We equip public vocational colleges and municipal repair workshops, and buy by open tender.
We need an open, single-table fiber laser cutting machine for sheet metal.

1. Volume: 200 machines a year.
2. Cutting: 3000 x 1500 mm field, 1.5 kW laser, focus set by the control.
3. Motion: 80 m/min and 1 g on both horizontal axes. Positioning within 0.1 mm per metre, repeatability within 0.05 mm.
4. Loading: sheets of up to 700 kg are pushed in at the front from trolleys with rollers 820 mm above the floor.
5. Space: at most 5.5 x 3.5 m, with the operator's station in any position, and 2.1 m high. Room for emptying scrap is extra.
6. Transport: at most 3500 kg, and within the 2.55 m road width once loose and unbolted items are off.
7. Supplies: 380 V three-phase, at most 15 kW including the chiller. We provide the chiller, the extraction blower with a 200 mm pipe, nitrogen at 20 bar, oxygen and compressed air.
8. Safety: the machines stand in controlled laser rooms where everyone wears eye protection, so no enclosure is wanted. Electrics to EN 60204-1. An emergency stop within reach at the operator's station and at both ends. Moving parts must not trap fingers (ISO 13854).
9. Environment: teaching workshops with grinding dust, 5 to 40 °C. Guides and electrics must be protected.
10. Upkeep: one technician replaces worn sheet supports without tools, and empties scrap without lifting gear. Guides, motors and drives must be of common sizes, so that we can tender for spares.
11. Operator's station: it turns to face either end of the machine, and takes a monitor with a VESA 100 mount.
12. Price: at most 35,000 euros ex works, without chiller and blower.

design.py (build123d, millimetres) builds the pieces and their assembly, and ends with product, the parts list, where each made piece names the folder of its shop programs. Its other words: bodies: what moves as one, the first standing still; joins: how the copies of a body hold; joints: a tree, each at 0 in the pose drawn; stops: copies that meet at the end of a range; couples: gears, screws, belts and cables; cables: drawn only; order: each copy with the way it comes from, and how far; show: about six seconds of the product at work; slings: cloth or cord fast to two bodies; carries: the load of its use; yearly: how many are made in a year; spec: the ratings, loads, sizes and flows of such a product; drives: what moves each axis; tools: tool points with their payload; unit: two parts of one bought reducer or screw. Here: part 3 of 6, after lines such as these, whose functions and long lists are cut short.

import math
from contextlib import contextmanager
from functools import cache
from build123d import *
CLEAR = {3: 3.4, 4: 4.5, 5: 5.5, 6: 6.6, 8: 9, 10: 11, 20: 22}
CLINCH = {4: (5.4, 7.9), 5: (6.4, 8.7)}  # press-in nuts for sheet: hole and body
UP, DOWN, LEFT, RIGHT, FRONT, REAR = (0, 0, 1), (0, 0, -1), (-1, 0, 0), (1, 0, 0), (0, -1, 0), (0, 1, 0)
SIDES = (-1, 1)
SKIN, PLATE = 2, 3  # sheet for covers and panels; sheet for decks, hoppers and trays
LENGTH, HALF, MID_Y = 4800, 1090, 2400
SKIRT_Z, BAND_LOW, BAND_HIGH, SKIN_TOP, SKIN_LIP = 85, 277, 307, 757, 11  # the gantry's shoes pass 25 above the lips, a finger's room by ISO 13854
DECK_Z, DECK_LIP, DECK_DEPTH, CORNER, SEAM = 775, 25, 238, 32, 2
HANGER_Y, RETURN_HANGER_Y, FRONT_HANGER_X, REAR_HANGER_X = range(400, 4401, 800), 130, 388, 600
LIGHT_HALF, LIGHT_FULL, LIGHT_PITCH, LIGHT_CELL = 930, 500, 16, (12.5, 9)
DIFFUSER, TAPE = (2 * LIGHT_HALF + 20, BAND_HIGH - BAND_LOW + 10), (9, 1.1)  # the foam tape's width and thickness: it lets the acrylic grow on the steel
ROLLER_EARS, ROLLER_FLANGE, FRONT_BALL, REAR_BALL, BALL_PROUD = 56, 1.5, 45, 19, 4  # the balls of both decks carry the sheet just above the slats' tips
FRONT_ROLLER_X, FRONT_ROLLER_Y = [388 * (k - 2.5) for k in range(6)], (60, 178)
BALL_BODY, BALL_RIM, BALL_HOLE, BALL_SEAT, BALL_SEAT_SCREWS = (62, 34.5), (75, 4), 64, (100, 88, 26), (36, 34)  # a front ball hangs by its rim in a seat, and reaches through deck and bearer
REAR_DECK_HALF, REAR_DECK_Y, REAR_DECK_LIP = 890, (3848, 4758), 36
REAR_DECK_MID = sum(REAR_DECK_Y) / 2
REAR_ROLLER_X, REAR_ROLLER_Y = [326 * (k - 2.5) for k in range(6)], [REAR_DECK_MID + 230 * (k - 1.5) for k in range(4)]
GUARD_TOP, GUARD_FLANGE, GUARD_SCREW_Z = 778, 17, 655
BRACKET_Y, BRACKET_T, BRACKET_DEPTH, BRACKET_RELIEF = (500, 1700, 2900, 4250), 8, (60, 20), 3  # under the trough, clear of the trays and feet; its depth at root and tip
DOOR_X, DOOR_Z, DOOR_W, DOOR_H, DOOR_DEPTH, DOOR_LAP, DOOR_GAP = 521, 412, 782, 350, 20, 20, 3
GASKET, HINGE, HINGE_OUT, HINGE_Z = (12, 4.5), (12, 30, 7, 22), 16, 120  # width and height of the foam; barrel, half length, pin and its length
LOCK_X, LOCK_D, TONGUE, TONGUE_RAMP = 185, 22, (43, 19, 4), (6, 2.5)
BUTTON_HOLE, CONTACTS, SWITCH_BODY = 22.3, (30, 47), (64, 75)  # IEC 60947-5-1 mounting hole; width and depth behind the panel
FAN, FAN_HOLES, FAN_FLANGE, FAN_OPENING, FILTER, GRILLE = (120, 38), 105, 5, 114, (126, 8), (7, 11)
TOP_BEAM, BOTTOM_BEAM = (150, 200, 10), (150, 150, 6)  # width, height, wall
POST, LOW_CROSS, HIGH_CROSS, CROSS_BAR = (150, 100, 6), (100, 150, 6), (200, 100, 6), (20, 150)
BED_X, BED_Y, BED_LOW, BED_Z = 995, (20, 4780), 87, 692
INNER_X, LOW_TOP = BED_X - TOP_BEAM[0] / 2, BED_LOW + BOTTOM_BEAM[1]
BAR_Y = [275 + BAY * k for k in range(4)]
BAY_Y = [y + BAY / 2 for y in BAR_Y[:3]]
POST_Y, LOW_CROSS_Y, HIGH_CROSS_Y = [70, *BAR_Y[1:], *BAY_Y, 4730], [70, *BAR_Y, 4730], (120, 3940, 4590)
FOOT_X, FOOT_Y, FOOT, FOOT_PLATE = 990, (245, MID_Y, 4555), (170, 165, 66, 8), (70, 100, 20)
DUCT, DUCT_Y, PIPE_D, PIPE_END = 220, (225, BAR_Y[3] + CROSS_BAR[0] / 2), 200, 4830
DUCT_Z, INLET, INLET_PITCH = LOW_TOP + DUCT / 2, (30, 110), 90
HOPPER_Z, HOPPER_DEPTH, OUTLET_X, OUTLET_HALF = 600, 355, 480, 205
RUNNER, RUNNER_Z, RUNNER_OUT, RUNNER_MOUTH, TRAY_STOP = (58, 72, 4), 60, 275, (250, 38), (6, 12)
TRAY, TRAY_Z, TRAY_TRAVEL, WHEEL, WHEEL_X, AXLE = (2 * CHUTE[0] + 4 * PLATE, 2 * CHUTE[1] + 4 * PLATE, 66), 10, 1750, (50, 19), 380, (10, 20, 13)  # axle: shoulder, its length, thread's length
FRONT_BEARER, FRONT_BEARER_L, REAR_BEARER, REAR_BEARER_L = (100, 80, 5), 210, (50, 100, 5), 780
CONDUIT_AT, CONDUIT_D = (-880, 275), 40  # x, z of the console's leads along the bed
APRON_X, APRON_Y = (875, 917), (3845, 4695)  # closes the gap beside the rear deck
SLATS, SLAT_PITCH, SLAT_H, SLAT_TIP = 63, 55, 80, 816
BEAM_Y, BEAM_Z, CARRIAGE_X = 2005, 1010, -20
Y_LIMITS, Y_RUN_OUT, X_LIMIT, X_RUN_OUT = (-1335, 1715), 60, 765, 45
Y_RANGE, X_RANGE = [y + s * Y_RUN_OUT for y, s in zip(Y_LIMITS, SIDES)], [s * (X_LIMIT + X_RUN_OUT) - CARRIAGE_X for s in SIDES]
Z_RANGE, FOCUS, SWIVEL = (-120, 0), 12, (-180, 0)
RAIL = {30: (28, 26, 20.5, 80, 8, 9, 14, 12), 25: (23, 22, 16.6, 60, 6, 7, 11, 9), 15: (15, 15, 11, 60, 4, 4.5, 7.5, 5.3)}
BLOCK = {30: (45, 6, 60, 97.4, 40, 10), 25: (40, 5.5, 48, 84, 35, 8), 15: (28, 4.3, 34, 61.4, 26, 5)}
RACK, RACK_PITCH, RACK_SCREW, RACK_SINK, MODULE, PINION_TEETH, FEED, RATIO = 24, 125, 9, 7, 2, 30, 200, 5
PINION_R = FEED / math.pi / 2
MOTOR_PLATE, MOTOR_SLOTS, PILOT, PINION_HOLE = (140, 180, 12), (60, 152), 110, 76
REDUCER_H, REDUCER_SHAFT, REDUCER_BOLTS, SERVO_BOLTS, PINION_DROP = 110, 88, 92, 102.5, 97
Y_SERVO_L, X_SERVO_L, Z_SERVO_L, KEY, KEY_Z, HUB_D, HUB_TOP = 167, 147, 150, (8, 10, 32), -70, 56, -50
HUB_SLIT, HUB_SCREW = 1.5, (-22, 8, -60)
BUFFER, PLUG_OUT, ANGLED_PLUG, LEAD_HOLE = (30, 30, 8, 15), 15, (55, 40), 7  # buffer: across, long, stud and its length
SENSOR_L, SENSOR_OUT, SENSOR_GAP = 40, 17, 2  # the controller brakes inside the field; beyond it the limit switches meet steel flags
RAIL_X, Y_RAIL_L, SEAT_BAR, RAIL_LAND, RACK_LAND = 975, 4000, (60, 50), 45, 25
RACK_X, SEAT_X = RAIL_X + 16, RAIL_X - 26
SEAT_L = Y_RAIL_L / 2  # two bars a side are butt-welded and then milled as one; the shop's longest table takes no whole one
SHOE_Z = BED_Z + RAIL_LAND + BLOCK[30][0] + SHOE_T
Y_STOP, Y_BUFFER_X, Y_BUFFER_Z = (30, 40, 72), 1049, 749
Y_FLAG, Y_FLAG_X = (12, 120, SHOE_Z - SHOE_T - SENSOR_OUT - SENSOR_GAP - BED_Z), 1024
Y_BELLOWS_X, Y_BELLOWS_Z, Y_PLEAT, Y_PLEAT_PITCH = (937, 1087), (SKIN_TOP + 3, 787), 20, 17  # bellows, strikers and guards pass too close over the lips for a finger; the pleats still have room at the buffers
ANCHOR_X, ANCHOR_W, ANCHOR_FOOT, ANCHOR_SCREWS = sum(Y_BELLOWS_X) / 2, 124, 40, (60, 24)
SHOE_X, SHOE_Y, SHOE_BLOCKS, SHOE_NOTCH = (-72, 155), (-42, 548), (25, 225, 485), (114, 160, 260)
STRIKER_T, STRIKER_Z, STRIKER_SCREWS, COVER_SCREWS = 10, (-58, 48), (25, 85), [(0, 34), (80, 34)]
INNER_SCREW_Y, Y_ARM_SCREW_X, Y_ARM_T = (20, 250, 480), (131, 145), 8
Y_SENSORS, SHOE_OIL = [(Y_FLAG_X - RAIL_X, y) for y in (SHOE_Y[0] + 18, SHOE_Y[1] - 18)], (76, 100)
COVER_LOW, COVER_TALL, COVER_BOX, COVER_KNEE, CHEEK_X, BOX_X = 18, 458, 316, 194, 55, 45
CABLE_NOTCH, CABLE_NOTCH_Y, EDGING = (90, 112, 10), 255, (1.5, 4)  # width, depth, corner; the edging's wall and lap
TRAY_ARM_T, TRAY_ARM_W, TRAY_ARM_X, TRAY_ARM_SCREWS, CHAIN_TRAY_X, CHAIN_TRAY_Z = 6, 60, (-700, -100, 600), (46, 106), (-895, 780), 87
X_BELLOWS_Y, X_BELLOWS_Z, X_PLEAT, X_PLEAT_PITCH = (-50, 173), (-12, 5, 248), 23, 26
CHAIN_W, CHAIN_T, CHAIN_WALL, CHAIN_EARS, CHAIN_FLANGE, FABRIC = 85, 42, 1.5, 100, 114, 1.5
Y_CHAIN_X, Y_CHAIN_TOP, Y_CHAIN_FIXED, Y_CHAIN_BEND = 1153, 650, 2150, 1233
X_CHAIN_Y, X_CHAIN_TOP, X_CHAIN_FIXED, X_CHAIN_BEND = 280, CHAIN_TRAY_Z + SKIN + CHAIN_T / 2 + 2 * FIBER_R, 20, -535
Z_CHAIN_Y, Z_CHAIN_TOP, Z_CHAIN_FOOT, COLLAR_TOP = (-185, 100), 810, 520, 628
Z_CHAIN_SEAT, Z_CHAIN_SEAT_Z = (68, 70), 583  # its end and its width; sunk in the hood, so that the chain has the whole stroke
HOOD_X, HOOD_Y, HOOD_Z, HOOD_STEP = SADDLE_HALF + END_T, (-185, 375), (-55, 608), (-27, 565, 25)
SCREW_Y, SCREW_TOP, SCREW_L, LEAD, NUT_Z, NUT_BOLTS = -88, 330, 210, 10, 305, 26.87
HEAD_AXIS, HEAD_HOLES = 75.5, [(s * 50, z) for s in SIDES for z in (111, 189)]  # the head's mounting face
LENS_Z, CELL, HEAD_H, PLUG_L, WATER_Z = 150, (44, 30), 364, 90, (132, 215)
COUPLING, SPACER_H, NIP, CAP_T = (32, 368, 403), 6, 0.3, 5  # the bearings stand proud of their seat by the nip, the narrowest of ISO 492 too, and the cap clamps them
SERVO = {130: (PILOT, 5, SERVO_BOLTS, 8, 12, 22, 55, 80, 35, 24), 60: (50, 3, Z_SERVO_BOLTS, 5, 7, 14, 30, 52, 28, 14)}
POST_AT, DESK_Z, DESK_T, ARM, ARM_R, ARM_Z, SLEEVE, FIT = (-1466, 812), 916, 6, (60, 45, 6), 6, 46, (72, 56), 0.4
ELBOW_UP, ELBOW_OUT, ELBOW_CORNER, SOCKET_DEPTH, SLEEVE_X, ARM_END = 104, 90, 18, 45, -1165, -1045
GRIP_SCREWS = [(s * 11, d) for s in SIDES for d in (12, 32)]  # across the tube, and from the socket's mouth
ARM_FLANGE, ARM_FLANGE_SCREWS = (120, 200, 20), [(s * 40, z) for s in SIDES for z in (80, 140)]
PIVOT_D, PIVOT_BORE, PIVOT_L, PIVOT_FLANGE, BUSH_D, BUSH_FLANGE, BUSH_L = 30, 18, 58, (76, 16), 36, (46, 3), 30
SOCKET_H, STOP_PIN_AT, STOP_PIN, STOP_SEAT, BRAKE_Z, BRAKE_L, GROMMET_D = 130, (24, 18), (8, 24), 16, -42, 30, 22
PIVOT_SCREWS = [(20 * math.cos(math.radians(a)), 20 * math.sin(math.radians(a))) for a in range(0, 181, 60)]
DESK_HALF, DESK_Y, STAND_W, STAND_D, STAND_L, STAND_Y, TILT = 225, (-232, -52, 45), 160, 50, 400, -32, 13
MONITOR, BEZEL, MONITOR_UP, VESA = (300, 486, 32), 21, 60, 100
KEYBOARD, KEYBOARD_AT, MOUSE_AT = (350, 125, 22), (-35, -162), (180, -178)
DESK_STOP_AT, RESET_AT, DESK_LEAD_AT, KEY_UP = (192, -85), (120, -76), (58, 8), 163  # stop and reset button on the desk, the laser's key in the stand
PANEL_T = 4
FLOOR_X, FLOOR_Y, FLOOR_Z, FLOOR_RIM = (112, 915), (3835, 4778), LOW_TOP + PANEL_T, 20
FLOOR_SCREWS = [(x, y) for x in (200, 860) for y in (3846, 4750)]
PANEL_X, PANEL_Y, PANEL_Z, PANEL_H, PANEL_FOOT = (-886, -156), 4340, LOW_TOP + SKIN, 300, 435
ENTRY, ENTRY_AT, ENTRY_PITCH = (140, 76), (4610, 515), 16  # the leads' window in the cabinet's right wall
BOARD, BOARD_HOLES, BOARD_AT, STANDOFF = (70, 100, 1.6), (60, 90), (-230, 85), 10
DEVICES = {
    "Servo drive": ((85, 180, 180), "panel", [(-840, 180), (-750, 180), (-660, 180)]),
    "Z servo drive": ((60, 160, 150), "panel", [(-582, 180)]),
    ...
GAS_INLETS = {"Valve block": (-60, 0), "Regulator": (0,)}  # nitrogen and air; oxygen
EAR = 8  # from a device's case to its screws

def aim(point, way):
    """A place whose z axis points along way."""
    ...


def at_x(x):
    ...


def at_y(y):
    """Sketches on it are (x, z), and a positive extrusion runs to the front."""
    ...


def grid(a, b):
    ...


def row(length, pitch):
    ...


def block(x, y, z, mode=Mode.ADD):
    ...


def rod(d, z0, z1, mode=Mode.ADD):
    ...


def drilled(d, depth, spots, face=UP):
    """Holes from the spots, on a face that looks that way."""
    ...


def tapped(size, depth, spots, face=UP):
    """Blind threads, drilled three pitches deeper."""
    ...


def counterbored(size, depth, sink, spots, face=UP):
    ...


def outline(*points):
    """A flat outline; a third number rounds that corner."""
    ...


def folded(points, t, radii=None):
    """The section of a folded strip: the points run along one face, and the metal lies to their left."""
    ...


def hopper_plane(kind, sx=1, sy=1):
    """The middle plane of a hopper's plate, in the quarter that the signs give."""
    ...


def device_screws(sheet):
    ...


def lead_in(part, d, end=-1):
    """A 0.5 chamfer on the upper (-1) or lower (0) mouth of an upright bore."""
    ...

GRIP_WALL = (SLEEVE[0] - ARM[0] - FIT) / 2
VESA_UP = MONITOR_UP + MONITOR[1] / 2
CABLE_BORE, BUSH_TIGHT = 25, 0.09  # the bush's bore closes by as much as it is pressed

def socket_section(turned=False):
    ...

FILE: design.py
def make_arm_flange():
    width, height, t = ARM_FLANGE
    with BuildPart() as flange:
        with BuildSketch(Plane.YZ):
            with Locations((0, height / 2 - SLEEVE[0] / 2 - 4)):
                RectangleRounded(width, height, 10)
            RectangleRounded(ARM[1] - 10, ARM[0] - 10, 10, mode=Mode.SUBTRACT)
            with Locations(*ARM_FLANGE_SCREWS):
                Circle(CLEAR[6] / 2, mode=Mode.SUBTRACT)
        extrude(amount=t)
    return flange.part


def make_swivel_socket():
    with BuildPart() as socket:
        with BuildSketch():
            RectangleRounded(*SLEEVE, 8)
        extrude(amount=-SOCKET_H)
        extrude(Plane.XY.offset(-SOCKET_H) * socket_section(), SOCKET_DEPTH, mode=Mode.SUBTRACT)
        drilled(CABLE_BORE, SOCKET_H, [(0, 0, 0)])
        drilled(BUSH_D, PIVOT_L, [(0, 0, 0)])  # the bush's seat, H7
        lead_in(socket, BUSH_D)
        drilled(STOP_PIN[0], STOP_SEAT, [(*STOP_PIN_AT, 0)])  # the stop pin, reamed
        drilled(STOP_PIN[0] - 0.2, STOP_SEAT + 1, [(*STOP_PIN_AT, 0)])
        drilled(8, SLEEVE[0] / 2, [(SLEEVE[0] / 2, 0, BRAKE_Z)], RIGHT)
        drilled(CLEAR[5], GRIP_WALL, [(-SLEEVE[0] / 2, y, d - SOCKET_H) for y, d in GRIP_SCREWS], LEFT)
    return socket.part


def bush_profile():
    bore, seat, flange = (PIVOT_D + BUSH_TIGHT) / 2, (BUSH_D + BUSH_TIGHT) / 2, BUSH_FLANGE[0] / 2
    return [(bore, -BUSH_L), (seat - 0.5, -BUSH_L), (seat, 0.5 - BUSH_L), (seat, 0), (flange, 0), (flange, BUSH_FLANGE[1]), (bore, BUSH_FLANGE[1])]


def make_swivel_bush():
    with BuildPart() as bush:
        with BuildSketch(Plane.XZ):
            add(outline(*bush_profile()))
        revolve(axis=Axis.Z)
    return bush.part


PIVOT_R, GROOVE_R, GROOVE_W = PIVOT_D / 2 - 0.04, PIVOT_D / 2 - 1.5, 6
GROOVE_Z = BRAKE_Z - BUSH_FLANGE[1]
STOP_GROOVE, STOP_DEPTH = 10, 6


def stop_arc():
    """The middle line of the groove in which the stop pin runs: start, middle and end."""
    pin = Vector(STOP_PIN_AT)
    slack = math.degrees((STOP_GROOVE - STOP_PIN[0]) / 2 / pin.length)
    return [tuple(pin.rotate(Axis.Z, a))[:2] for a in (slack - SWIVEL[1], -sum(SWIVEL) / 2, -SWIVEL[0] - slack)]


def make_swivel_pivot():
    """Hollow for the leads; the brake screw bears in its groove, and keeps it in."""
    flange, t = PIVOT_FLANGE[0] / 2, PIVOT_FLANGE[1]
    low, high = GROOVE_Z - GROOVE_W / 2, GROOVE_Z + GROOVE_W / 2
    with BuildPart() as pivot:
        with BuildSketch(Plane.XZ):
            add(outline((PIVOT_BORE / 2, -PIVOT_L), (PIVOT_R - 1, -PIVOT_L), (PIVOT_R, 1 - PIVOT_L), (PIVOT_R, low), (GROOVE_R, low), (GROOVE_R, high), (PIVOT_R, high),
                        (PIVOT_R, 0), (flange, 0), (flange, t), (PIVOT_BORE / 2, t)))
        revolve(axis=Axis.Z)
        with BuildSketch():
            SlotArc(Edge.make_three_point_arc(*stop_arc()), STOP_GROOVE)
        extrude(amount=STOP_DEPTH, mode=Mode.SUBTRACT)
        tapped(5, 11.5, [(x, y, t) for x, y in PIVOT_SCREWS])
    return pivot.part


def make_desk():
    front, rear, tail = DESK_Y
    neck = STAND_W / 2 + 6
    with BuildPart() as desk:
        with BuildSketch():
            add(outline((-DESK_HALF, front, 6), (DESK_HALF, front, 6), (DESK_HALF, rear, 6), (neck, rear, 6), (neck, tail, 6), (-neck, tail, 6), (-neck, rear, 6), (-DESK_HALF, rear, 6)))
        extrude(amount=-DESK_T)
        drilled(GROMMET_D, DESK_T, [(0, 0, 0), (*DESK_LEAD_AT, 0)])
        drilled(BUTTON_HOLE, DESK_T, [(*DESK_STOP_AT, 0), (*RESET_AT, 0)])
        drilled(CLEAR[5], DESK_T, [(x, y, 0) for x, y in PIVOT_SCREWS])
    return desk.part


def make_monitor_stand():
    """A channel along z whose web carries the monitor, on y = 0; the legs are cut to stand at the tilt."""
    half, root = STAND_W / 2, 2 * PLATE + 1
    with BuildPart() as stand:
        with BuildSketch():
            add(folded([(-half, STAND_D), (-half, 0), (half, 0), (half, STAND_D)], PLATE))
        extrude(amount=STAND_L)
        with BuildSketch(Plane.YZ):
            add(outline((root, 0), (STAND_D + 1, 0), (STAND_D + 1, (STAND_D + 1 - root) * math.tan(math.radians(TILT)))))
        extrude(amount=half, both=True, mode=Mode.SUBTRACT)
        drilled(CLEAR[4], PLATE, [(x, 0, VESA_UP + z) for x, z in grid(VESA, VESA)], FRONT)  # VESA 100
        drilled(36, PLATE, [(0, 0, VESA_UP - VESA)], FRONT)
        drilled(BUTTON_HOLE, PLATE, [(-half, STAND_D / 2 + 4, KEY_UP)], LEFT)
    return stand.part


# ================================================================ Bought: fasteners

def hexagon(across_flats, z0, z1, mode=Mode.ADD):
    with Locations((0, 0, z0)):
        add(hexagon_bar(across_flats, z1 - z0), mode=mode)


@cache
def hexagon_bar(across_flats, length):
    with BuildPart() as bar:
        with BuildSketch():
            RegularPolygon(across_flats / 2, 6, major_radius=False)
        extrude(amount=length)
    return bar.part


@cache
def turned(*profile):
    """A solid of revolution about z, from its (radius, z) outline."""
    with BuildPart() as solid:
        with BuildSketch(Plane.XZ):
            add(outline(*profile))
        revolve(axis=Axis.Z)
    return solid.part


def ring(bore, outside, z0, z1):
    return turned((bore / 2, z0), (outside / 2, z0), (outside / 2, z1), (bore / 2, z1))


def screw(d, length, head, socket):
    top = head[-1][1]
    with BuildPart() as body:
        add(turned((0, -length), (d / 2 - 0.5, -length), (d / 2, 0.5 - length), *head))
        hexagon(socket, top - 0.4 * d, top, Mode.SUBTRACT)
    return body.part


@cache
def make_cap_screw(d, length):
    r, socket = {3: (2.75, 2.5), 4: (3.5, 3), 5: (4.25, 4), 6: (5, 5), 8: (6.5, 6), 10: (8, 8)}[d]
    return screw(d, length, [(d / 2, 0), (r, 0), (r, 0.9 * d), (r - 0.1 * d, d), (0, d)], socket)


@cache
def make_button_screw(d, length):
    r, socket, top = {4: 3.8, 5: 4.75, 6: 5.25}[d], {4: 2.5, 5: 3, 6: 4}[d], 0.55 * d
    return screw(d, length, [(d / 2, 0), (r, 0), (r, 0.15 * top), (0.8 * r, 0.65 * top), (0.42 * r, top), (0, top)], socket)


@cache
def make_countersunk_screw(d, length):
    return screw(d, length, [(d / 2, -0.62 * d), (1.12 * d, 0), (0, 0)], 0.6 * d)


@cache
def make_set_screw(d, length):
    return screw(d, length, [(d / 2, 0), (0, 0)], d / 2)


@cache
def make_nut(d, across_flats, height):
    with BuildPart() as nut:
        hexagon(across_flats, 0, height)
        Hole(d / 2)
    return nut.part


@cache
def make_flange_nut():
    with BuildPart() as nut:
        rod(11.8, 0, 1)
        hexagon(8, 0, 5)
        Hole(2.5)
    return nut.part


def make_weld_stud():
    return turned((0, 0), (3.25, 0), (3.25, 1), (2.5, 1), (2.5, 12), (0, 12))


@cache
def make_clinch_nut(d):
    hole, body = CLINCH[d]
    return turned((d / 2, -0.9), (hole / 2, -0.9), (hole / 2, 0), (body / 2, 0), (body / 2, 2), (d / 2, 2))


def make_clinch_stud():
    return turned((0, 0), (2.5, 0), (2.5, 11.4), (1.9, 12), (0, 12))


def make_brake_screw():
    with BuildPart() as body:
        add(make_set_screw(8, BRAKE_L - 2))
        rod(5, -BRAKE_L, -4)  # nylon tip
    return body.part


def make_washer():
    return ring(8.4, 16, 0, 1.6)


def make_dowel(d, length):
    return turned((0, 0), (0.4 * d, 0), (d / 2, 0.1 * d), (d / 2, length - 0.1 * d), (0.4 * d, length), (0, length))


FOOT_STUD_L = 260


def make_foot_stud():
    return turned((0, -FOOT_STUD_L), (10, -FOOT_STUD_L), (10, -1), (9, 0), (0, 0))


@cache
def make_standoff():
    with BuildPart() as standoff:
        hexagon(5.5, 0, STANDOFF)
        rod(3, -6, 0)
        drilled(3, 6, [(0, 0, STANDOFF)])
    return standoff.part


def make_buffer(d, length, stud, stud_l):
    return turned((0, -stud_l), (stud / 2, -stud_l), (stud / 2, 0), (d / 2, 0), (d / 2, length - 1), (d / 2 - 1, length), (0, length))


def make_axle():
    d, length, tail = AXLE
    with BuildPart() as axle:
        add(turned((0, -tail), (3.5, -tail), (4, 0.5 - tail), (4, 0), (d / 2, 0), (d / 2, length), (8, length), (8, length + 7), (0, length + 7)))
        hexagon(5, length + 3, length + 7, Mode.SUBTRACT)
    return axle.part


def make_wheel():
    (d, width), bore = WHEEL, AXLE[0] / 2 + 0.05
    return turned((bore, 0), (10, 0), (10, 2), (d / 2, 2, 2), (d / 2, width - 2, 2), (10, width - 2), (10, width), (bore, width))


@cache
def make_ball_roller(deck, ball):
    # Ball and cup are drawn as one
    height, cup, rim = SLAT_TIP + BALL_PROUD - deck, ball / 2 + 6.5, 0.44 * ball
    with BuildPart() as roller:
        with BuildSketch():
            Circle(cup + 3)
            SlotCenterToCenter(ROLLER_EARS, 16)
        extrude(amount=ROLLER_FLANGE)
        add(turned((0, 0), (cup, 0), (cup, height - rim - 8), (ball / 2 + 1, height - rim), (0, height - rim)))
        with Locations((0, 0, height - ball / 2)):
            Sphere(ball / 2)
        drilled(CLEAR[5], ROLLER_FLANGE, [(s * ROLLER_EARS / 2, 0, ROLLER_FLANGE) for s in SIDES])
    return roller.part


@cache
def make_heavy_ball_roller():
    """Its rim lies on the seat, z = 0."""
    # Ball and cup are drawn as one
    (d, depth), (rim, t), top = BALL_BODY, BALL_RIM, SLAT_TIP + BALL_PROUD - DECK_Z - BALL_SEAT[2]
    with BuildPart() as roller:
        add(turned((0, -depth), (d / 2, -depth), (d / 2, 0), (rim / 2, 0), (rim / 2, t), (FRONT_BALL / 2 + 1, 2 * t), (0, 2 * t)))
        with Locations((0, 0, top - FRONT_BALL / 2)):
            Sphere(FRONT_BALL / 2)
    return roller.part


# ================================================================ Bought: guides and drives

def rail_section(size, play=0):
    w, h, n = RAIL[size][0] / 2 + play, RAIL[size][1], RAIL[size][2] / 2 + play
    half = [(w, -play), (w, 0.45 * h), (n, 0.58 * h), (n, 0.68 * h), (w, 0.8 * h), (w, 0.95 * h + play), (w - 0.05 * h, h + play)]
    return outline(*half, *[(-y, z) for y, z in half[::-1]])


@cache
def make_rail(size, length):
    _, height, _, pitch, _, hole, sink, sink_depth = RAIL[size]
    spots = [(x, 0, height) for x in row(length, pitch)]
    with BuildPart() as rail:
        with BuildSketch(Plane.YZ):
            add(rail_section(size))
        extrude(amount=length / 2, both=True)
        drilled(hole, height, spots)
        drilled(sink, sink_depth, spots)
    return rail.part


@cache
def make_block(size):
    height, gap, width, length, holes, depth = BLOCK[size]
    with BuildPart() as carriage:
        block((-0.36 * length, 0.36 * length), (-width / 2, width / 2), (gap, height))
        block((-length / 2, length / 2), (1 - width / 2, width / 2 - 1), (gap, height - 2))  # end caps and wipers
        with BuildSketch(Plane.YZ):
            add(rail_section(size, 0.15))
        extrude(amount=length, both=True, mode=Mode.SUBTRACT)
        drilled(RAIL[size][4], depth, [(x, y, height) for x, y in grid(holes, holes)])
    return carriage.part


@cache
def make_rack(length):
    """Along x, with its back on y = 0."""
    # The teeth are drawn to their pitch line
    with BuildPart() as rack:
        block((-length / 2, length / 2), (MODULE - RACK, 0), (0, RACK))
        counterbored(6, RACK, RACK_SINK, [(x, -RACK_SCREW, RACK) for x in row(length, RACK_PITCH)])
    return rack.part


OUTPUT_D, KEY_FLOOR = 32, 11  # DIN 6885 key 10 x 8, sunk 5


def key_shape(length, height):
    with BuildPart() as key:
        with BuildSketch(at_x(KEY_FLOOR)):
            with Locations((0, KEY_Z)):
                SlotOverall(length, KEY[1], rotation=90)
        extrude(amount=height)
    return key.part


@cache
def make_key():
    return key_shape(KEY[2], KEY[0])


@cache
def make_pinion():
    """From the reducer's flange; its slit hub clamps the keyed shaft without play."""
    # The teeth are drawn to their pitch circle
    bore, tip, low, (x, y, z) = OUTPUT_D / 2, PINION_R - 0.1, -PINION_DROP, HUB_SCREW
    with BuildPart() as pinion:
        add(turned((bore, low), (tip, low), (tip, low + RACK), (HUB_D / 2, low + RACK), (HUB_D / 2, HUB_TOP), (bore + 0.5, HUB_TOP), (bore, HUB_TOP - 0.5)))
        block((0, KEY_FLOOR + KEY[0] + 0.3), (-KEY[1] / 2, KEY[1] / 2), (low, HUB_TOP), Mode.SUBTRACT)
        block((-HUB_D, 0), (-HUB_SLIT / 2, HUB_SLIT / 2), (low + RACK, HUB_TOP), Mode.SUBTRACT)
        block((-HUB_D, 0), (-HUB_D, HUB_D), (low + RACK, low + RACK + HUB_SLIT), Mode.SUBTRACT)
        counterbored(6, HUB_D / 2, HUB_D / 2 - y, [(x, HUB_D / 2, z)], REAR)
        drilled(6, HUB_D / 2, [(x, 0, z)], REAR)
    return pinion.part


def reducer_output(play=0):
    return turned((0, -REDUCER_SHAFT), (OUTPUT_D / 2 + play, -REDUCER_SHAFT), (OUTPUT_D / 2 + play, 20 - play), (42 + play, 20 - play), (42 + play, 50 + play), (0, 50 + play))


@cache
def make_reducer_housing():
    with BuildPart() as housing:
        with BuildSketch():
            RectangleRounded(115, 115, 10)
        extrude(amount=18)
        rod(115, 0, 70)
        with BuildSketch(Plane.XY.offset(70)):
            RectangleRounded(130, 130, 10)
        extrude(amount=REDUCER_H - 70)
        rod(PILOT - 0.04, -10, 0)
        add(reducer_output(0.1), mode=Mode.SUBTRACT)
        drilled(50.2, REDUCER_H - 50, [(0, 0, REDUCER_H)])
        drilled(PILOT, 6, [(0, 0, REDUCER_H)])
        drilled(8, 15, [(x, y, 0) for x, y in grid(REDUCER_BOLTS, REDUCER_BOLTS)], DOWN)
        drilled(8, 16, [(x, y, REDUCER_H) for x, y in grid(SERVO_BOLTS, SERVO_BOLTS)])
    return housing.part


@cache
def make_reducer_output():
    with BuildPart() as output:
        add(reducer_output())
        add(key_shape(KEY[2], KEY[0]), mode=Mode.SUBTRACT)
    return output.part


def make_reducer_input():
    """The sun gear's clamp hub."""
    return turned((0, 50.2), (25, 50.2), (25, 100), (11, 100), (11, 54), (0, 54))


def rotor_shape(flange, length, play=0):
    _, _, _, _, t, shaft, shaft_l, _, cap_l, _ = SERVO[flange]
    r, drum, low, high = shaft / 2 + play, flange / 4 + play, t + 10 - play, length - cap_l - 15 + play
    return turned((0, -shaft_l), (r, -shaft_l), (r, low), (drum, low), (drum, high), (r, high), (r, high + 20), (0, high + 20))


def make_rotor(flange, length):
    return rotor_shape(flange, length)


def servo_plugs(flange, length):
    """Where the power lead and the encoder lead leave a servo, toward its -y."""
    *_, cap, cap_l, plug = SERVO[flange]
    return (0, -flange / 2 - PLUG_OUT, length - cap_l - plug), (0, -cap / 2 - PLUG_OUT, length - cap_l / 2)


@cache
def make_stator(flange, length, angled=False):
    pilot, pilot_h, bolts, size, t, _, _, cap, cap_l, plug = SERVO[flange]
    with BuildPart() as stator:
        with BuildSketch():
            RectangleRounded(flange, flange, flange / 13)
        extrude(amount=t)
        with BuildSketch():
            Rectangle(flange, flange)
            Rectangle(flange - 2, flange - 2, rotation=45, mode=Mode.INTERSECT)
        extrude(amount=length - cap_l)
        rod(cap, 0, length)
        rod(pilot - 0.04, -pilot_h, 0)
        with Locations(*[aim(spot, FRONT) for spot in servo_plugs(flange, length)]):
            Cylinder(plug / 2, PLUG_OUT + 4, align=(Align.CENTER, Align.CENTER, Align.MAX))
        if angled:  # elbow sockets, each with its plug in it, toward +x
            for spot, reach in zip(servo_plugs(flange, length), ANGLED_PLUG):
                with Locations(aim(spot, RIGHT)):
                    rod(plug + 2, -plug / 2 - 1, reach)
        add(rotor_shape(flange, length, 0.1), mode=Mode.SUBTRACT)
        drilled(CLEAR[size], t, [(x, y, t) for x, y in grid(bolts, bolts)])
    return stator.part


def make_ball_screw():
    """From the shoulder of the fixed bearings; the thread hangs below."""
    end = -SCREW_L
    return turned((0, end - 11), (5, end - 11), (5, end - 9.1), (4.8, end - 9.1), (4.8, end - 8), (5, end - 8), (5, end), (8, end), (8, 0), (6, 0), (6, 36), (5, 36), (5, 50.5), (4.5, 51), (0, 51))


def make_ball_nut():
    with BuildPart() as nut:
        rod(48, 0, 10)
        block((-24, 24), (-20, 20), (0, 10), Mode.INTERSECT)
        rod(27.98, -47, 0)
        Hole(8.2)
        drilled(CLEAR[5], 10, [(x, y, 10) for x, y in grid(NUT_BOLTS, NUT_BOLTS)])
    return nut.part


def make_inner_ring(bore, land):
    return turned((bore / 2, 0), (land / 2, 0), (land / 2, 3), (land / 2 + 1, 4), (land / 2, 5), (land / 2, 8), (bore / 2, 8))


def make_outer_ring(land, outside):
    r = land / 2 + 0.05
    return turned((r + 2, 0), (outside / 2, 0), (outside / 2, 8), (r + 2, 8), (r + 2, 7.5), (r, 7.5), (r, 5), (r + 1, 4), (r, 3), (r, 0.5), (r + 2, 0.5))


def make_bearing_spacer():
    return ring(12.1, 16, 0, SPACER_H)


@cache
def make_circlip():
    with BuildPart() as clip:
        add(ring(9.6, 13.2, 0, 1))
        block((-1.2, 1.2), (-7, 0), (0, 1), Mode.SUBTRACT)
    return clip.part


def make_coupling():
    r, length = COUPLING[0] / 2, COUPLING[2] - COUPLING[1]
    return turned((5, 0), (r, 0), (r, 13), (r - 2, 13), (r - 2, length - 15), (r, length - 15), (r, length), (7, length), (7, 17), (5, 17))


def make_sensor():
    """Its sensing face lies on z = 0."""
    return turned((0, -SENSOR_L), (6, -SENSOR_L), (6, -0.5), (5.5, 0), (0, 0))

# ================================================================ Bought: bellows and chains

def bellows(across, lows, top, pleat, pitch, length):
    """A pleated U along z, with a stiff frame at each end."""
    def section(inset, wall):
        a, b, c = across[0] + inset, across[1] - inset, top - inset
        return outline((a, lows[0]), (a, c), (b, c), (b, lows[1]), (b - wall, lows[1]), (b - wall, c - wall), (a + wall, c - wall), (a + wall, lows[0]))

    folds, crest, root = 2 * round(length / pitch), section(0, FABRIC), section(pleat, FABRIC)
    with BuildPart() as cover:
        loft([Plane.XY.offset(FABRIC + (length - 2 * FABRIC) * k / folds) * (root if k % 2 else crest) for k in range(folds + 1)], ruled=True, clean=False)
        for z in (0, length - FABRIC):
            extrude(Plane.XY.offset(z) * section(0, pleat), FABRIC, dir=UP, clean=False)
    return cover.part


Y_BELLOWS_Y = [(DECK_DEPTH + SKIN, BEAM_Y + SHOE_Y[0] - STRIKER_T), (BEAM_Y + SHOE_Y[1] + STRIKER_T, REAR_DECK_Y[1])]
X_BELLOWS_X = [(-RAIL_X - CHEEK_X, CARRIAGE_X - HOOD_X), (CARRIAGE_X + HOOD_X, RAIL_X + CHEEK_X)]


@cache
def make_y_bellows(end):
    return bellows([x - ANCHOR_X for x in Y_BELLOWS_X], [Y_BELLOWS_Z[0]] * 2, Y_BELLOWS_Z[1], Y_PLEAT, Y_PLEAT_PITCH, Y_BELLOWS_Y[end][1] - Y_BELLOWS_Y[end][0])


def make_x_bellows(end):
    return bellows(X_BELLOWS_Y, X_BELLOWS_Z[:2], X_BELLOWS_Z[2], X_PLEAT, X_PLEAT_PITCH, X_BELLOWS_X[end][1] - X_BELLOWS_X[end][0])


def chain_band(radius, legs, thickness):
    with BuildSketch() as band:
        Circle(radius + thickness / 2)
        Circle(radius - thickness / 2, mode=Mode.SUBTRACT)
        split(bisect_by=Plane.YZ, keep=Keep.BOTTOM)
        for s, leg in zip(SIDES, legs):
            with Locations((leg / 2, s * radius)):
                Rectangle(leg, thickness)
    return band.sketch


def make_chain(radius, legs):
    """From the centre of its bend; the legs run along +x, the first below and the second above."""
    with BuildPart() as chain:
        extrude(Plane.XZ * chain_band(radius, legs, CHAIN_T), CHAIN_W / 2, both=True)
        for s, leg in zip(SIDES, legs):
            block((leg - PLATE, leg), (-CHAIN_FLANGE / 2, CHAIN_FLANGE / 2), (s * radius - CHAIN_T / 2 + 6, s * radius + CHAIN_T / 2 - 6))
            drilled(CLEAR[4], PLATE, [(leg, y * CHAIN_EARS / 2, s * radius) for y in SIDES], RIGHT)
        extrude(Plane.XZ * chain_band(radius, legs, CHAIN_T - 2 * CHAIN_WALL), CHAIN_W / 2 - CHAIN_WALL, both=True, mode=Mode.SUBTRACT)
    return chain.part


Y_CHAIN_LOW, X_CHAIN_LOW = SKIRT_Z + CHAIN_T / 2, CHAIN_TRAY_Z + SKIN + CHAIN_T / 2
Z_CHAIN_R = (Z_CHAIN_Y[1] - Z_CHAIN_Y[0]) / 2
Z_CHAIN_BEND = Z_CHAIN_TOP - CHAIN_T / 2 - Z_CHAIN_R
Y_CHAIN = ((Y_CHAIN_TOP - Y_CHAIN_LOW) / 2, (Y_CHAIN_FIXED - Y_CHAIN_BEND, BEAM_Y + SHOE_Y[0] - Y_ARM_T - Y_CHAIN_BEND))
X_CHAIN = ((X_CHAIN_TOP - X_CHAIN_LOW) / 2, (X_CHAIN_FIXED - X_CHAIN_BEND, CARRIAGE_X - HOOD_X - PLATE - X_CHAIN_BEND))
Z_CHAIN = (Z_CHAIN_R, (Z_CHAIN_BEND - Z_CHAIN_FOOT, Z_CHAIN_BEND - Z_CHAIN_SEAT_Z))


# ================================================================ Bought: the cutting head, from the nozzle's tip

HEAD_HALF, HEAD_DEEP, HEAD_LOW, HEAD_LUG, CONE_LOW, NOZZLE_H = 38, 34, 43, 12, 17, 11
OPTICS = [(86, 5), (206, 8), (232, 4)]  # lower window, collimator, upper window: height and thickness
GAS_PORT, SENSOR_PORT, CONTROL_PORT = (50, 10, 100), (-50, 0, 72), (50, 55, 314)
WATER_PORTS = [(50, y, z + 24) for y, z in zip((-20, -4), WATER_Z)]
PLUG_PORTS = [(0, s * 22, 45) for s in (1, -1)]  # water into the fiber plug and out of it, from its collar


def make_head_body():
    with BuildPart() as head:
        with BuildSketch(Plane.XY.offset(HEAD_LOW)):
            body = Rectangle(2 * HEAD_HALF, 2 * HEAD_DEEP)
            chamfer(body.vertices(), 9)
        extrude(amount=274 - HEAD_LOW)
        block((-HEAD_HALF, HEAD_HALF), (HEAD_DEEP - 9, HEAD_AXIS), (102, 322))  # focus motor and its driver
        add(turned((0, 274), (22.5, 274), (22.5, 336), (18, 336), (18, 352), (14, HEAD_H), (0, HEAD_H)))  # QBH socket
        for z in {z for _, z in HEAD_HOLES}:
            with BuildSketch(at_y(HEAD_AXIS)):
                with Locations((0, z)):
                    RectangleRounded(120, 18, 6)
            extrude(amount=HEAD_LUG)
        counterbored(6, HEAD_LUG, 6.5, [(x, HEAD_AXIS - HEAD_LUG, z) for x, z in HEAD_HOLES], FRONT)
        with Locations(*[aim((s * 22, -HEAD_DEEP, 88), FRONT) for s in SIDES]):  # knobs of the window drawer
            rod(12, 0, 10)
        for x, y, z in (GAS_PORT, SENSOR_PORT, CONTROL_PORT, *WATER_PORTS):
            block((math.copysign(HEAD_HALF, x), x), (y - 4, y + 4), (z - 26, z - 16))
            with Locations((x, y)):
                rod(12, z - 28, z)
        for (x, y, z), reach in ((GAS_PORT, 48), *((port, 20) for port in WATER_PORTS)):  # gas enters under the lower window, water a jacket in the wall
            drilled(5, 24, [(x, y, z)])
            drilled(5, reach, [(x + 2, y, z - 21)], RIGHT)
        block((28, 34), (-23, -1), (WATER_Z[0], WATER_Z[1] + 6), Mode.SUBTRACT)
        rod(27, HEAD_LOW, 320, Mode.SUBTRACT)
        rod(18, 320, HEAD_H, Mode.SUBTRACT)
        rod(CELL[0], LENS_Z - CELL[1] / 2 - FOCUS, LENS_Z + CELL[1] / 2 + FOCUS, Mode.SUBTRACT)
        for z, t in OPTICS:
            rod(30, z, z + t, Mode.SUBTRACT)
    return head.part


def make_head_cone():
    return turned((6, NOZZLE_H), (13, NOZZLE_H), (13, CONE_LOW), (20, CONE_LOW), (20, 28), (19, 28), (28, HEAD_LOW), (13.5, HEAD_LOW))


def make_nozzle():
    return turned((0.75, 0), (2.5, 0), (14, 8), (14, NOZZLE_H), (6, NOZZLE_H), (0.75, 2))


def make_optic(thickness):
    return turned((0, 0), (15, 0), (15, thickness), (0, thickness))


def make_focus_cell():
    r, h = CELL[0] / 2 - 0.05, CELL[1] / 2
    return turned((13.5, -h), (r, -h), (r, h), (13.5, h), (13.5, 4), (15, 4), (15, -4), (13.5, -4))


def make_fiber_plug():
    with BuildPart() as plug:
        add(turned((0, -40), (9, -40), (9, 0), (13, 0), (13, 55), (7, PLUG_L), (0, PLUG_L)))
        for x, y, z in PLUG_PORTS:
            block((-4, 4), (0, y), (z - 26, z - 16))
            with Locations((x, y)):
                rod(12, z - 28, z)
        for x, y, z in PLUG_PORTS:
            drilled(5, 24, [(x, y, z)])
            drilled(5, 16, [(x, y + math.copysign(2, y), z - 21)], (0, math.copysign(1, y), 0))
        add(ring(10, 21, 10, 40), mode=Mode.SUBTRACT)  # the jacket round the fiber's end
    return plug.part


# ================================================================ Bought: electrics and console

@cache
def make_device(name):
    """A case on z = 0 with a slightly smaller raised cover on top."""
    width, length, height = DEVICES[name][0]
    with BuildPart() as device:
        with BuildSketch():
            RectangleRounded(width, length, 3)
        extrude(amount=height - 8)
        block((-width / 2 + 3, width / 2 - 3), (-length / 2 + 6, length / 2 - 6), (0, height))
        with BuildSketch():
            RectangleRounded(min(width - 4, 40), length + 4 * EAR, 4)
        extrude(amount=SKIN)
        drilled(CLEAR[4], SKIN, [(0, s * (length / 2 + EAR), SKIN) for s in SIDES])
        for x in GAS_INLETS.get(name, ()):
            with Locations((x, 0, height)):
                add(ring(12, 20, 0, 14))
    return device.part


def make_stop_button():
    return turned((0, -13), (11, -13), (11, 0), (14.75, 0), (14.75, 11), (9, 11), (9, 20), (20, 20), (20, 33), (12, 39), (0, 39))


def make_reset_button():
    return turned((0, -13), (11, -13), (11, 0), (14.75, 0), (14.75, 11), (11.5, 11), (11.5, 10), (0, 10))


def make_key_switch():
    with BuildPart() as switch:
        add(make_reset_button())
        with BuildSketch(Plane.XZ):
            with Locations((0, 20)):
                RectangleRounded(20, 24, 6)
        extrude(amount=1, both=True)
    return switch.part


def make_switch_knob():
    with BuildPart() as knob:
        with BuildSketch():
            RectangleRounded(64, 64, 5)
        extrude(amount=6)
        rod(22, -13, 0)
        rod(44, 0, 16)
        block((-5, 5), (-26, 26), (6, 32))
    return knob.part


@cache
def make_contact_block(width, depth):
    """Screws onto a 22 mm actuator from behind the panel."""
    with BuildPart() as contacts:
        rod(29, 0, 14)
        block((-width / 2, width / 2), (-width / 2, width / 2), (14, depth))
        drilled(22, 13, [(0, 0, 0)], DOWN)
    return contacts.part


def make_earth_stud():
    with BuildPart() as stud:
        rod(6, -14, 22)
        hexagon(10, 0, 5)
        rod(12, 5, 8)  # ring lug between lock washers
        hexagon(10, 8, 13)
    return stud.part


def make_grommet():
    inner, outer = PIVOT_BORE / 2 - 1, GROMMET_D / 2
    return turned((inner, -DESK_T), (outer, -DESK_T), (outer, 0), (outer + 2, 0), (outer + 2, 2), (inner, 2))


@cache
def make_wall_fitting(d, across_flats, bore, height, tail):
    with BuildPart() as fitting:
        hexagon(across_flats, 0, 5)
        rod(across_flats - 2, 0, height)
        rod(d, -tail, 0)
        Hole(bore / 2 + 0.1)
    return fitting.part


@cache
def make_edging(width, height, corner, t, half=False):
    """A U strip pushed over the edge of an opening, in a sheet that lies from z = 0 to t."""
    wall, lap = EDGING

    def opening(grown):
        with BuildSketch() as shape:
            if width == 2 * corner:
                Circle(corner + grown)
            else:
                RectangleRounded(width + 2 * grown, height + 2 * grown, corner + grown)
        return shape.sketch

    with BuildPart() as strip:
        extrude(Plane.XY.offset(-wall) * opening(lap), t + 2 * wall)
        extrude(opening(lap + 1), t, mode=Mode.SUBTRACT)
        extrude(opening(0), t)
        extrude(opening(-wall), t + wall, both=True, mode=Mode.SUBTRACT)
        if half:
            block((-width, width), (-height, 2 * lap), (-wall, t + wall), Mode.SUBTRACT)
    return strip.part


def make_cable_entry():
    """Its barb snaps behind the window in a wall that lies from z = 0 to SKIN; each lead pierces a hole of its own size."""
    with BuildPart() as entry:
        for grown, low, high in ((1.6, -3, 0), (0, 0, SKIN), (10, SKIN, SKIN + 6)):
            with BuildSketch(Plane.XY.offset(low)):
                RectangleRounded(ENTRY[0] + grown, ENTRY[1] + grown, 5 + grown / 2)
            extrude(amount=high - low)
        chamfer(entry.edges().group_by(Axis.Z)[0], 1.5)
        for d, x, y in ENTRY_HOLES:
            drilled(d + 0.2, SKIN + 9, [(x, y, SKIN + 6)])
    return entry.part


def make_door_gasket():
    width, height = GASKET
    with BuildPart() as gasket:
        with BuildSketch():
            RectangleRounded(DOOR_W - SKIN + width, DOOR_H - SKIN + width, 4)
            Rectangle(DOOR_W - SKIN - width, DOOR_H - SKIN - width, mode=Mode.SUBTRACT)
        extrude(amount=height)
    return gasket.part


HINGE_Y = (DOOR_GAP + DOOR_DEPTH) / 2  # from the rear panel; the open door lies flat on it


def make_hinge_pin_half():
    """Its foot, toward -y, is welded to the rear panel."""
    d, length, pin, pin_l = HINGE
    with BuildPart() as half:
        add(turned((0, -length), (d / 2, -length), (d / 2, 0), (pin / 2, 0), (pin / 2, pin_l - 1), (pin / 2 - 1, pin_l), (0, pin_l)))
        block((1 - d / 2, d / 2 - 1), (-HINGE_Y, 0), (-length, 0))
    return half.part


def make_hinge_door_half():
    """Its foot, toward -x, is welded to the door's rim."""
    d, length, pin, pin_l = HINGE
    with BuildPart() as half:
        rod(d, 0, length)
        block((-HINGE_OUT, 0), (1 - d / 2, d / 2 - 1), (0, length))
        rod(pin + 0.2, 0, pin_l + 2, Mode.SUBTRACT)
    return half.part


LOCK_GRIP = DOOR_DEPTH + DOOR_GAP + SKIN  # from the door's face to the rear panel's inner face


def make_lock_barrel():
    return turned((6.05, 0.1 - LOCK_GRIP), (LOCK_D / 2, 0.1 - LOCK_GRIP), (LOCK_D / 2, 0), (14, 0), (14, 3), (12, 5), (6.05, 5))


def make_lock_tongue():
    """With its spindle; locked, it points along -x. Its ramps draw the door into the gasket."""
    length, width, t = TONGUE
    half = [(width / 2, -t), (width / 2, -TONGUE_RAMP[1]), (width / 2 - TONGUE_RAMP[0], 0)]
    with BuildPart() as tongue:
        with BuildSketch(at_x(-length)):
            with Locations((0, -LOCK_GRIP)):
                add(outline(*half, *[(-y, z) for y, z in half[::-1]]))
        extrude(amount=length + width / 2)
        rod(12, -LOCK_GRIP - t, -4)
        block((-3.5, 3.5), (-3.5, 3.5), (-4, 4))  # the square for the key
    return tongue.part


@cache
def make_air_filter():
    # The mat behind its grille is not drawn
    width, depth = FILTER
    with BuildPart() as cover:
        with BuildSketch():
            RectangleRounded(width, width, 8)
            for y in row(FAN[0] - 2 * GRILLE[1], GRILLE[1]):
                with Locations((0, y)):
                    SlotOverall(round(2 * math.sqrt((FAN_OPENING / 2) ** 2 - y ** 2)), GRILLE[0], mode=Mode.SUBTRACT)
        extrude(amount=depth)
        drilled(CLEAR[4], depth, [(x, y, depth) for x, y in grid(FAN_HOLES, FAN_HOLES)])
    return cover.part


@cache
def make_fan():
    # It blows into the cabinet, toward +z, so that no dust is drawn through a gap; frame and impeller are drawn as one
    width, depth = FAN
    with BuildPart() as fan:
        for z in (0, depth - FAN_FLANGE):
            with BuildSketch(Plane.XY.offset(z)):
                RectangleRounded(width, width, 7.5)
            extrude(amount=FAN_FLANGE)
        rod(width - 1, 0, depth)
        rod(width - 4.4, 0, depth, Mode.SUBTRACT)
        drilled(4, depth, [(x, y, depth) for x, y in grid(FAN_HOLES, FAN_HOLES)])
        rod(50, 0, depth - 2)
        with PolarLocations(0, 2, 45, 180):
            Box(width - 3, 5, 3, align=(Align.CENTER, Align.CENTER, Align.MIN))
        with Locations((0, 0, depth / 2 + 1)):
            with PolarLocations(39, 7):
                Box(32, 30, 1.5, rotation=(40, 0, 0))
    return fan.part


LIGHT_BAR = (10, 24)


def make_light_bar():
    with BuildPart() as bar:
        block((-LIGHT_HALF, LIGHT_HALF), (0, LIGHT_BAR[0]), (-LIGHT_BAR[1] / 2, LIGHT_BAR[1] / 2))
    return bar.part


@cache
def make_foam_tape():
    with BuildPart() as tape:
        Box(DIFFUSER[0], TAPE[1], TAPE[0], align=(Align.CENTER, Align.MAX, Align.CENTER))
    return tape.part


def make_monitor_case():
    """Its back lies on y = 0, about the VESA holes."""
    width, height, depth = MONITOR
    with BuildPart() as case:
        with BuildSketch(Plane.XZ):
            RectangleRounded(width, height, 10)
        extrude(amount=depth)
        chamfer(case.faces().sort_by(Axis.Y)[-1].edges(), 8)
        block((BEZEL - width / 2, width / 2 - BEZEL), (-depth, 4 - depth), (BEZEL - height / 2, height / 2 - BEZEL), Mode.SUBTRACT)
        drilled(4, 10, [(x, 0, z) for x, z in grid(VESA, VESA)], REAR)
    return case.part


def make_screen():
    width, height, depth = MONITOR
    with BuildPart() as screen:
        rim = BEZEL + 1.5  # room round the pane
        block((rim - width / 2, width / 2 - rim), (1 - depth, 4 - depth), (rim - height / 2, height / 2 - rim))
    return screen.part


def make_keyboard():
    width, depth, height = KEYBOARD
    with BuildPart() as keyboard:
        with BuildSketch():
            RectangleRounded(width, depth, 8)
        extrude(amount=height - 5)
        with Locations((0, 0, height - 5)):
            with GridLocations(19, 19, 17, 6):
                Box(16, 16, 10)
    return keyboard.part


def make_mouse():
    with BuildPart() as mouse:
        with BuildSketch():
            SlotOverall(100, 58, rotation=90)
        extrude(amount=32)
        fillet(mouse.faces().sort_by(Axis.Z)[-1].edges(), 22)
    return mouse.part


# ================================================================ Where each copy stands, in the order of assembly

AT, BODIES, JOINS, ORDER, SCREWS = {}, {"bed": []}, [], [], {}
BENCHES = [ORDER]
MACHINE, GANTRY, CARRIAGE = Pos(), Pos(0, BEAM_Y, BEAM_Z), Pos(CARRIAGE_X, BEAM_Y, BEAM_Z)
ENDS = {s: Pos(s * RAIL_X, BEAM_Y, SHOE_Z) for s in SIDES}
HAND = {-1: "left", 1: "right"}
STANDARDS = {"Cap": "ISO4762", "Button": "ISO7380", "Countersunk": "ISO10642"}


def turn(degrees):
    return Rot(0, 0, degrees)


def sided(s, x, y, z):
    """A place on the right, or its twin on the left, turned half round."""
    return Pos(s * x, y, z) * turn(90 - 90 * s)


def way_in(frame, way):
    return [round(c, 4) for c in (frame * Pos(way)).position - frame.position]


def place(name, places, body="bed"):
    """Adds copies of a piece to a body, and gives their names."""
    first = len(AT.setdefault(name, []))
    AT[name] += places if isinstance(places, list) else [places]
    copies = [f"{name}-{k + 1}" for k in range(first, len(AT[name]))]
    BODIES.setdefault(body, []).extend(copies)
    return copies


def step(copies, way=UP, travel=300, **words):
    BENCHES[-1].append({"put": copies, **(words or {"from": list(way), "travel": travel})})
    return copies


def put(name, places, way=UP, travel=300, body="bed", **words):
    return step(place(name, places, body), way, travel, **words)


def screws(kind, d, length, frame, spots, face=UP, body="bed", room=2, **words):
    """Screws whose heads bear at the spots of a frame."""
    name = f"{kind} screw M{d}x{length}"
    SCREWS[name] = f"{STANDARDS[kind]} M{d}x{length}"
    return put(name, [frame * aim(spot, face) for spot in spots], way_in(frame, face), length + d + room, body, **words)


@contextmanager
def group(name, way=UP, travel=300, **words):
    """What is built aside, and then goes on as one."""
    BENCHES.append([])
    yield
    ORDER.append({"group": name, "steps": BENCHES.pop()})
    step(["@" + name], way, travel, **words)


def join(kind, copies, others):
    """Joins each of the copies to each of the others."""
    JOINS.extend([a, b, kind] for a in copies for b in others)


def join_pairs(kind, copies, others):
    JOINS.extend([a, b, kind] for a, b in zip(copies, others))


def studs(spots, face, skin):
    """Weld studs on a skin's inner face; gives the places of their nuts."""
    join("weld", put("Weld stud", [aim(spot, face) for spot in spots], face, 30), skin)
    return [aim(spot, face) * Pos(0, 0, SKIN) for spot in spots]


def clinch_nuts(d, frame, spots, face, sheet, body="bed"):
    """Press-in nuts on the face of a sheet that looks away from the screw's head."""
    join("press", put(f"Clinch nut M{d}", [frame * aim(spot, face) for spot in spots], way_in(frame, face), 10, body), sheet)


def earth_stud(at, sheet, body="bed"):
    """A press-in stud from the outer face of a rear sheet; gives the place of the serrated nut that holds an earth lead's ring lug."""
    at = aim(at, FRONT)
    join("press", put("Clinch stud", at, REAR, 20, body), sheet)
    return at * Pos(0, 0, SKIN)


def edging(name, at, sheet, body="bed"):
    """Cut from the roll, and pushed over the edge once the sheet is painted."""
    join("clamp", put(name, at, body=body, in_place="opened"), sheet)


def chain_anchor(at, body="bed"):
    anchor = put("Chain anchor", at, body=body)
    clinch_nuts(4, at, [(s * CHAIN_EARS / 2, PLATE, CHAIN_T / 2) for s in SIDES], REAR, anchor, body)
    return anchor


def control(outside, inside, at, wall, body="bed", **words):
    """A button, switch or fitting in a wall, with the contact block or nut that is screwed on behind."""
    put(outside, at, way_in(at, UP), 60, body)
    put(inside, at * Pos(0, 0, -wall) * Rot(180, 0, 0), way_in(at, DOWN), 30, body, **words)


def sensor(frame, spot, face, out, wall, body):
    """A proximity switch that stands out of a wall, with its lock nut behind."""
    at = frame * aim(spot, face)
    put("Proximity switch", at * Pos(0, 0, out), face, SENSOR_L, body)
    put("Lock nut M12", at * Pos(0, 0, -wall - 2.5), [-c for c in face], SENSOR_L - out - wall + 3, body)


# ---- The bed is MAG welded; thin covers and aluminium are TIG welded, hangers and hooks spot-welded, studs by capacitor discharge
# Then a portal mill cuts all lands and shoulders of the rail seats in one clamping of the whole bed, and all its threads are cut from that datum
LOW_Z, HIGH_Z = BED_LOW + BOTTOM_BEAM[1] / 2, BED_Z - HIGH_CROSS[1] / 2
sills = {s: put(f"Bottom beam {HAND[s]}", Pos(s * BED_X, MID_Y, LOW_Z)) for s in SIDES}
low_beams = sills[-1] + sills[1]
low_cross = [put(name, Pos(0, y, LOW_Z))[0] for name, y in zip(["Front sill", *["Low cross tube"] * 3, "Bay sill", "Rear sill"], LOW_CROSS_Y)]
join("weld", low_cross, low_beams)
runners = [put("Runner", [Pos(0, y - s * RUNNER_OUT, RUNNER_Z) * turn(90 - 90 * s) for s in SIDES]) for y in BAY_Y]
for y, pair in zip(BAY_Y, runners):
    join("weld", pair, low_beams + put("Tray stop", Pos(-TRAY[0] / 2, y, RUNNER_Z + RUNNER[2])))
posts = {s: put("Post", [Pos(s * BED_X, y, LOW_TOP) for y in POST_Y]) for s in SIDES}
for s in SIDES:
    join("weld", posts[s] + put("Foot plate", [Pos(s * FOOT_X, y, BED_LOW - FOOT_PLATE[2] / 2) for y in FOOT_Y], DOWN, 50), sills[s])
join("weld", put("Trough bracket", [Pos(0, y, BED_LOW) for y in BRACKET_Y], DOWN, 50), sills[1])
duct = {s: put("Duct half", Pos(0, sum(DUCT_Y) / 2, DUCT_Z) * Rot(0, 90 - 90 * s, 0)) for s in SIDES}
join("weld", duct[-1], duct[1] + low_cross[1:5])
bulkhead = put("Bulkhead", Pos(0, DUCT_Y[1], LOW_TOP), UP, 400)
join("weld", put("Duct end", Pos(0, DUCT_Y[0], DUCT_Z)) + bulkhead, duct[-1] + duct[1])
join("weld", put("Exhaust pipe", Pos(0, DUCT_Y[1] + PLATE, DUCT_Z), UP, 400) + low_cross[4:5], bulkhead)
hoppers = {}
for bay, y in enumerate(BAY_Y):
    for s in SIDES:
        origin = Pos(0, y, HOPPER_Z)
        with group(f"hopper {bay + 1} {HAND[s]}", UP, 400):
            outer = put("Hopper outer", origin * hopper_plane("outer", s).location)
            inner = put("Hopper inner", origin * hopper_plane("inner", s).location)
            ends = put("Hopper end", [origin * hopper_plane("end", s, sy).location for sy in SIDES], DOWN, 400)
        join("weld", ends, outer + inner)
        join("weld", inner, duct[1])
        hoppers[bay, s] = outer, ends
    chute = [put("Chute half", Pos(0, y) * turn(a), DOWN, 250) for a in (0, 180)]
    join("weld", chute[0], chute[1])
    for half, s in zip(chute, (1, -1)):
        join("weld", half, duct[-1] + hoppers[bay, s][0])
tops = {s: put(f"Top beam {HAND[s]}", Pos(s * BED_X, MID_Y, BED_Z - TOP_BEAM[1] / 2), (s, 0, 0)) for s in SIDES}
headers = [put(name, Pos(0, y, HIGH_Z))[0] for name, y in zip(["Front header", "Bay header", "Rear header"], HIGH_CROSS_Y)]
cross_bars = put("Cross bar", [Pos(0, y, BED_Z) for y in BAR_Y])
join("weld", headers + cross_bars, tops[-1] + tops[1])
for (bay, s), (outer, ends) in hoppers.items():
    join_pairs("weld", outer + ends, tops[s] + cross_bars[bay:])
Y_STOP_Y = (Y_BELLOWS_Y[0][1] + Y_RANGE[0] - BUFFER[1], Y_BELLOWS_Y[1][0] + Y_RANGE[1] + BUFFER[1])
for s in SIDES:
    seats = [put("Rail seat", sided(s, RACK_X, MID_Y + end * SEAT_L / 2, BED_Z)) for end in SIDES]
    join("weld", posts[s] + seats[0] + seats[1], tops[s])
    join("weld", *seats)
    join("weld", put("Y stop", [sided(s, Y_BUFFER_X, y + end * Y_STOP[1] / 2, BED_Z) for y, end in zip(Y_STOP_Y, SIDES)]), tops[s])
    join("weld", put("Apron", Pos(s * sum(APRON_X) / 2, sum(APRON_Y) / 2, BED_Z)), headers[1:])
join("weld", put("Y flag", [Pos(Y_FLAG_X, BEAM_Y + y + limit + end * Y_FLAG[1] / 2, BED_Z) for (_, y), limit, end in zip(Y_SENSORS, Y_LIMITS, SIDES)]), tops[1])
join_pairs("weld", put("Front bearer", [Pos(x, DECK_DEPTH / 2, BED_Z + FRONT_BEARER[1] / 2) for x in FRONT_ROLLER_X]), tops[-1] + headers[:1] * 4 + tops[1])
join("weld", put("Rear bearer", [Pos(x, REAR_DECK_MID, BED_Z + REAR_BEARER[1] / 2) for x in REAR_ROLLER_X]), headers[1:])
edging("Bulkhead edging", aim((CONDUIT_AT[0], DUCT_Y[1], CONDUIT_AT[1]), REAR), bulkhead)

# ---- Feet
FEET = [Pos(s * FOOT_X, y, 0) for s in SIDES for y in FOOT_Y]
for k, at in enumerate(FEET):
    with group(f"foot {k + 1}", DOWN, FOOT_STUD_L):
        join("weld", put("Foot", at), put("Foot stud", at * Pos(0, 0, FOOT_STUD_L)))
        put("Nut M20", at * Pos(0, 0, BED_LOW - FOOT_PLATE[2] - 18))
for s in SIDES:
    put("Nut M20", [Pos(s * FOOT_X, y, LOW_TOP) for y in FOOT_Y], path=[[0, 0, 30], [s * 150, 0, 0]])

# ---- The console's sleeve
with group("console sleeve", RIGHT, 260):
    join("weld", put("Arm flange", Pos(-INNER_X, POST_AT[1], ARM_Z)), put("Arm sleeve", Pos(SLEEVE_X, POST_AT[1], ARM_Z), LEFT))
screws("Cap", 6, 30, Pos(ARM_FLANGE[2] - INNER_X, POST_AT[1], ARM_Z), [(0, y, z) for y, z in ARM_FLANGE_SCREWS], RIGHT)


# ---- Behind the right door stand the laser source and the oil pump
def sheet_place(sheet, x, y):
    if sheet in ("floor", "foot"):
        return Pos(x, y, FLOOR_Z if sheet == "floor" else PANEL_Z + PANEL_T)
    return aim((x, PANEL_Y, PANEL_Z + y) if sheet == "panel" else (x, LENGTH + PANEL_T, y), REAR)


def devices(sheet):
    for name, (_, on, places) in DEVICES.items():
        if on == sheet:
            put(name, [sheet_place(sheet, x, y) for x, y in places], way_in(sheet_place(sheet, 0, 0), UP), 200)
    screws("Cap", 4, 5, sheet_place(sheet, 0, 0), [(x, y if sheet in ("floor", "foot") else -y, SKIN) for x, y in device_screws(sheet)])


with group("bay floor", path=[[0, 0, 3], [0, 1050, 0]]):
    put("Bay floor", Pos(0, PANEL_Y, FLOOR_Z))
    devices("floor")
screws("Button", 6, 10, MACHINE, [(x, y, FLOOR_Z) for x, y in FLOOR_SCREWS[::2]], path=[[0, 0, 200], [0, 300, 0], [0, 0, 400]])
screws("Button", 6, 10, MACHINE, [(x, y, FLOOR_Z) for x, y in FLOOR_SCREWS[1::2]])


# ---- Y rails, racks and buffers
def guide(axis, size, length, screw_l, at, blocks, body, moving):
    """A rail with its screws; the blocks slide on from its +x end."""
    _, height, _, pitch, d, _, _, sink = RAIL[size]
    put(f"{axis} rail", at, way_in(at, UP), 100, body)
    screws("Cap", d, screw_l, at, [(x, 0, height - sink) for x in row(length, pitch)], UP, body)
    for x in blocks:
        put(f"{axis} block", at * Pos(x, 0), way_in(at, RIGHT), length / 2 - x + BLOCK[size][3] / 2 + 5, moving)


def rack(axis, length, at, body):
    put(f"{axis} rack", at, UP, 100, body)
    screws("Cap", 6, 30, at, [(x, -RACK_SCREW, RACK - RACK_SINK) for x in row(length, RACK_PITCH)], UP, body)


# Each Y rack is two lengths of 2000, butted with a gauge; it is drawn as one
for s in SIDES:
    rack("Y", Y_RAIL_L, Pos(s * RACK_X, MID_Y, BED_Z + RACK_LAND) * turn(90 * s), "bed")
    guide("Y", 30, Y_RAIL_L, 30, Pos(s * RAIL_X, MID_Y, BED_Z + RAIL_LAND) * turn(90), [BEAM_Y + y - MID_Y for y in SHOE_BLOCKS], "bed", "gantry")
    for y, face in zip(Y_STOP_Y, (REAR, FRONT)):
        put("Buffer", aim((s * Y_BUFFER_X, y, Y_BUFFER_Z), face), face, 40)
    put(f"Guard {HAND[s]}", Pos(s * INNER_X, 0, 0))
    screws("Button", 6, 10, MACHINE, [(s * (INNER_X - SKIN), y, GUARD_SCREW_Z) for y in HANGER_Y], (-s, 0, 0), room=50)


# ---- Skins
def hangers(places, skin, way):
    join("weld", put("Hanger", places, way, 100), skin)


def hanger_screws(spots, z, face):
    screws("Button", 6, 10, MACHINE, [(x, y, z) for x, y in spots], face)
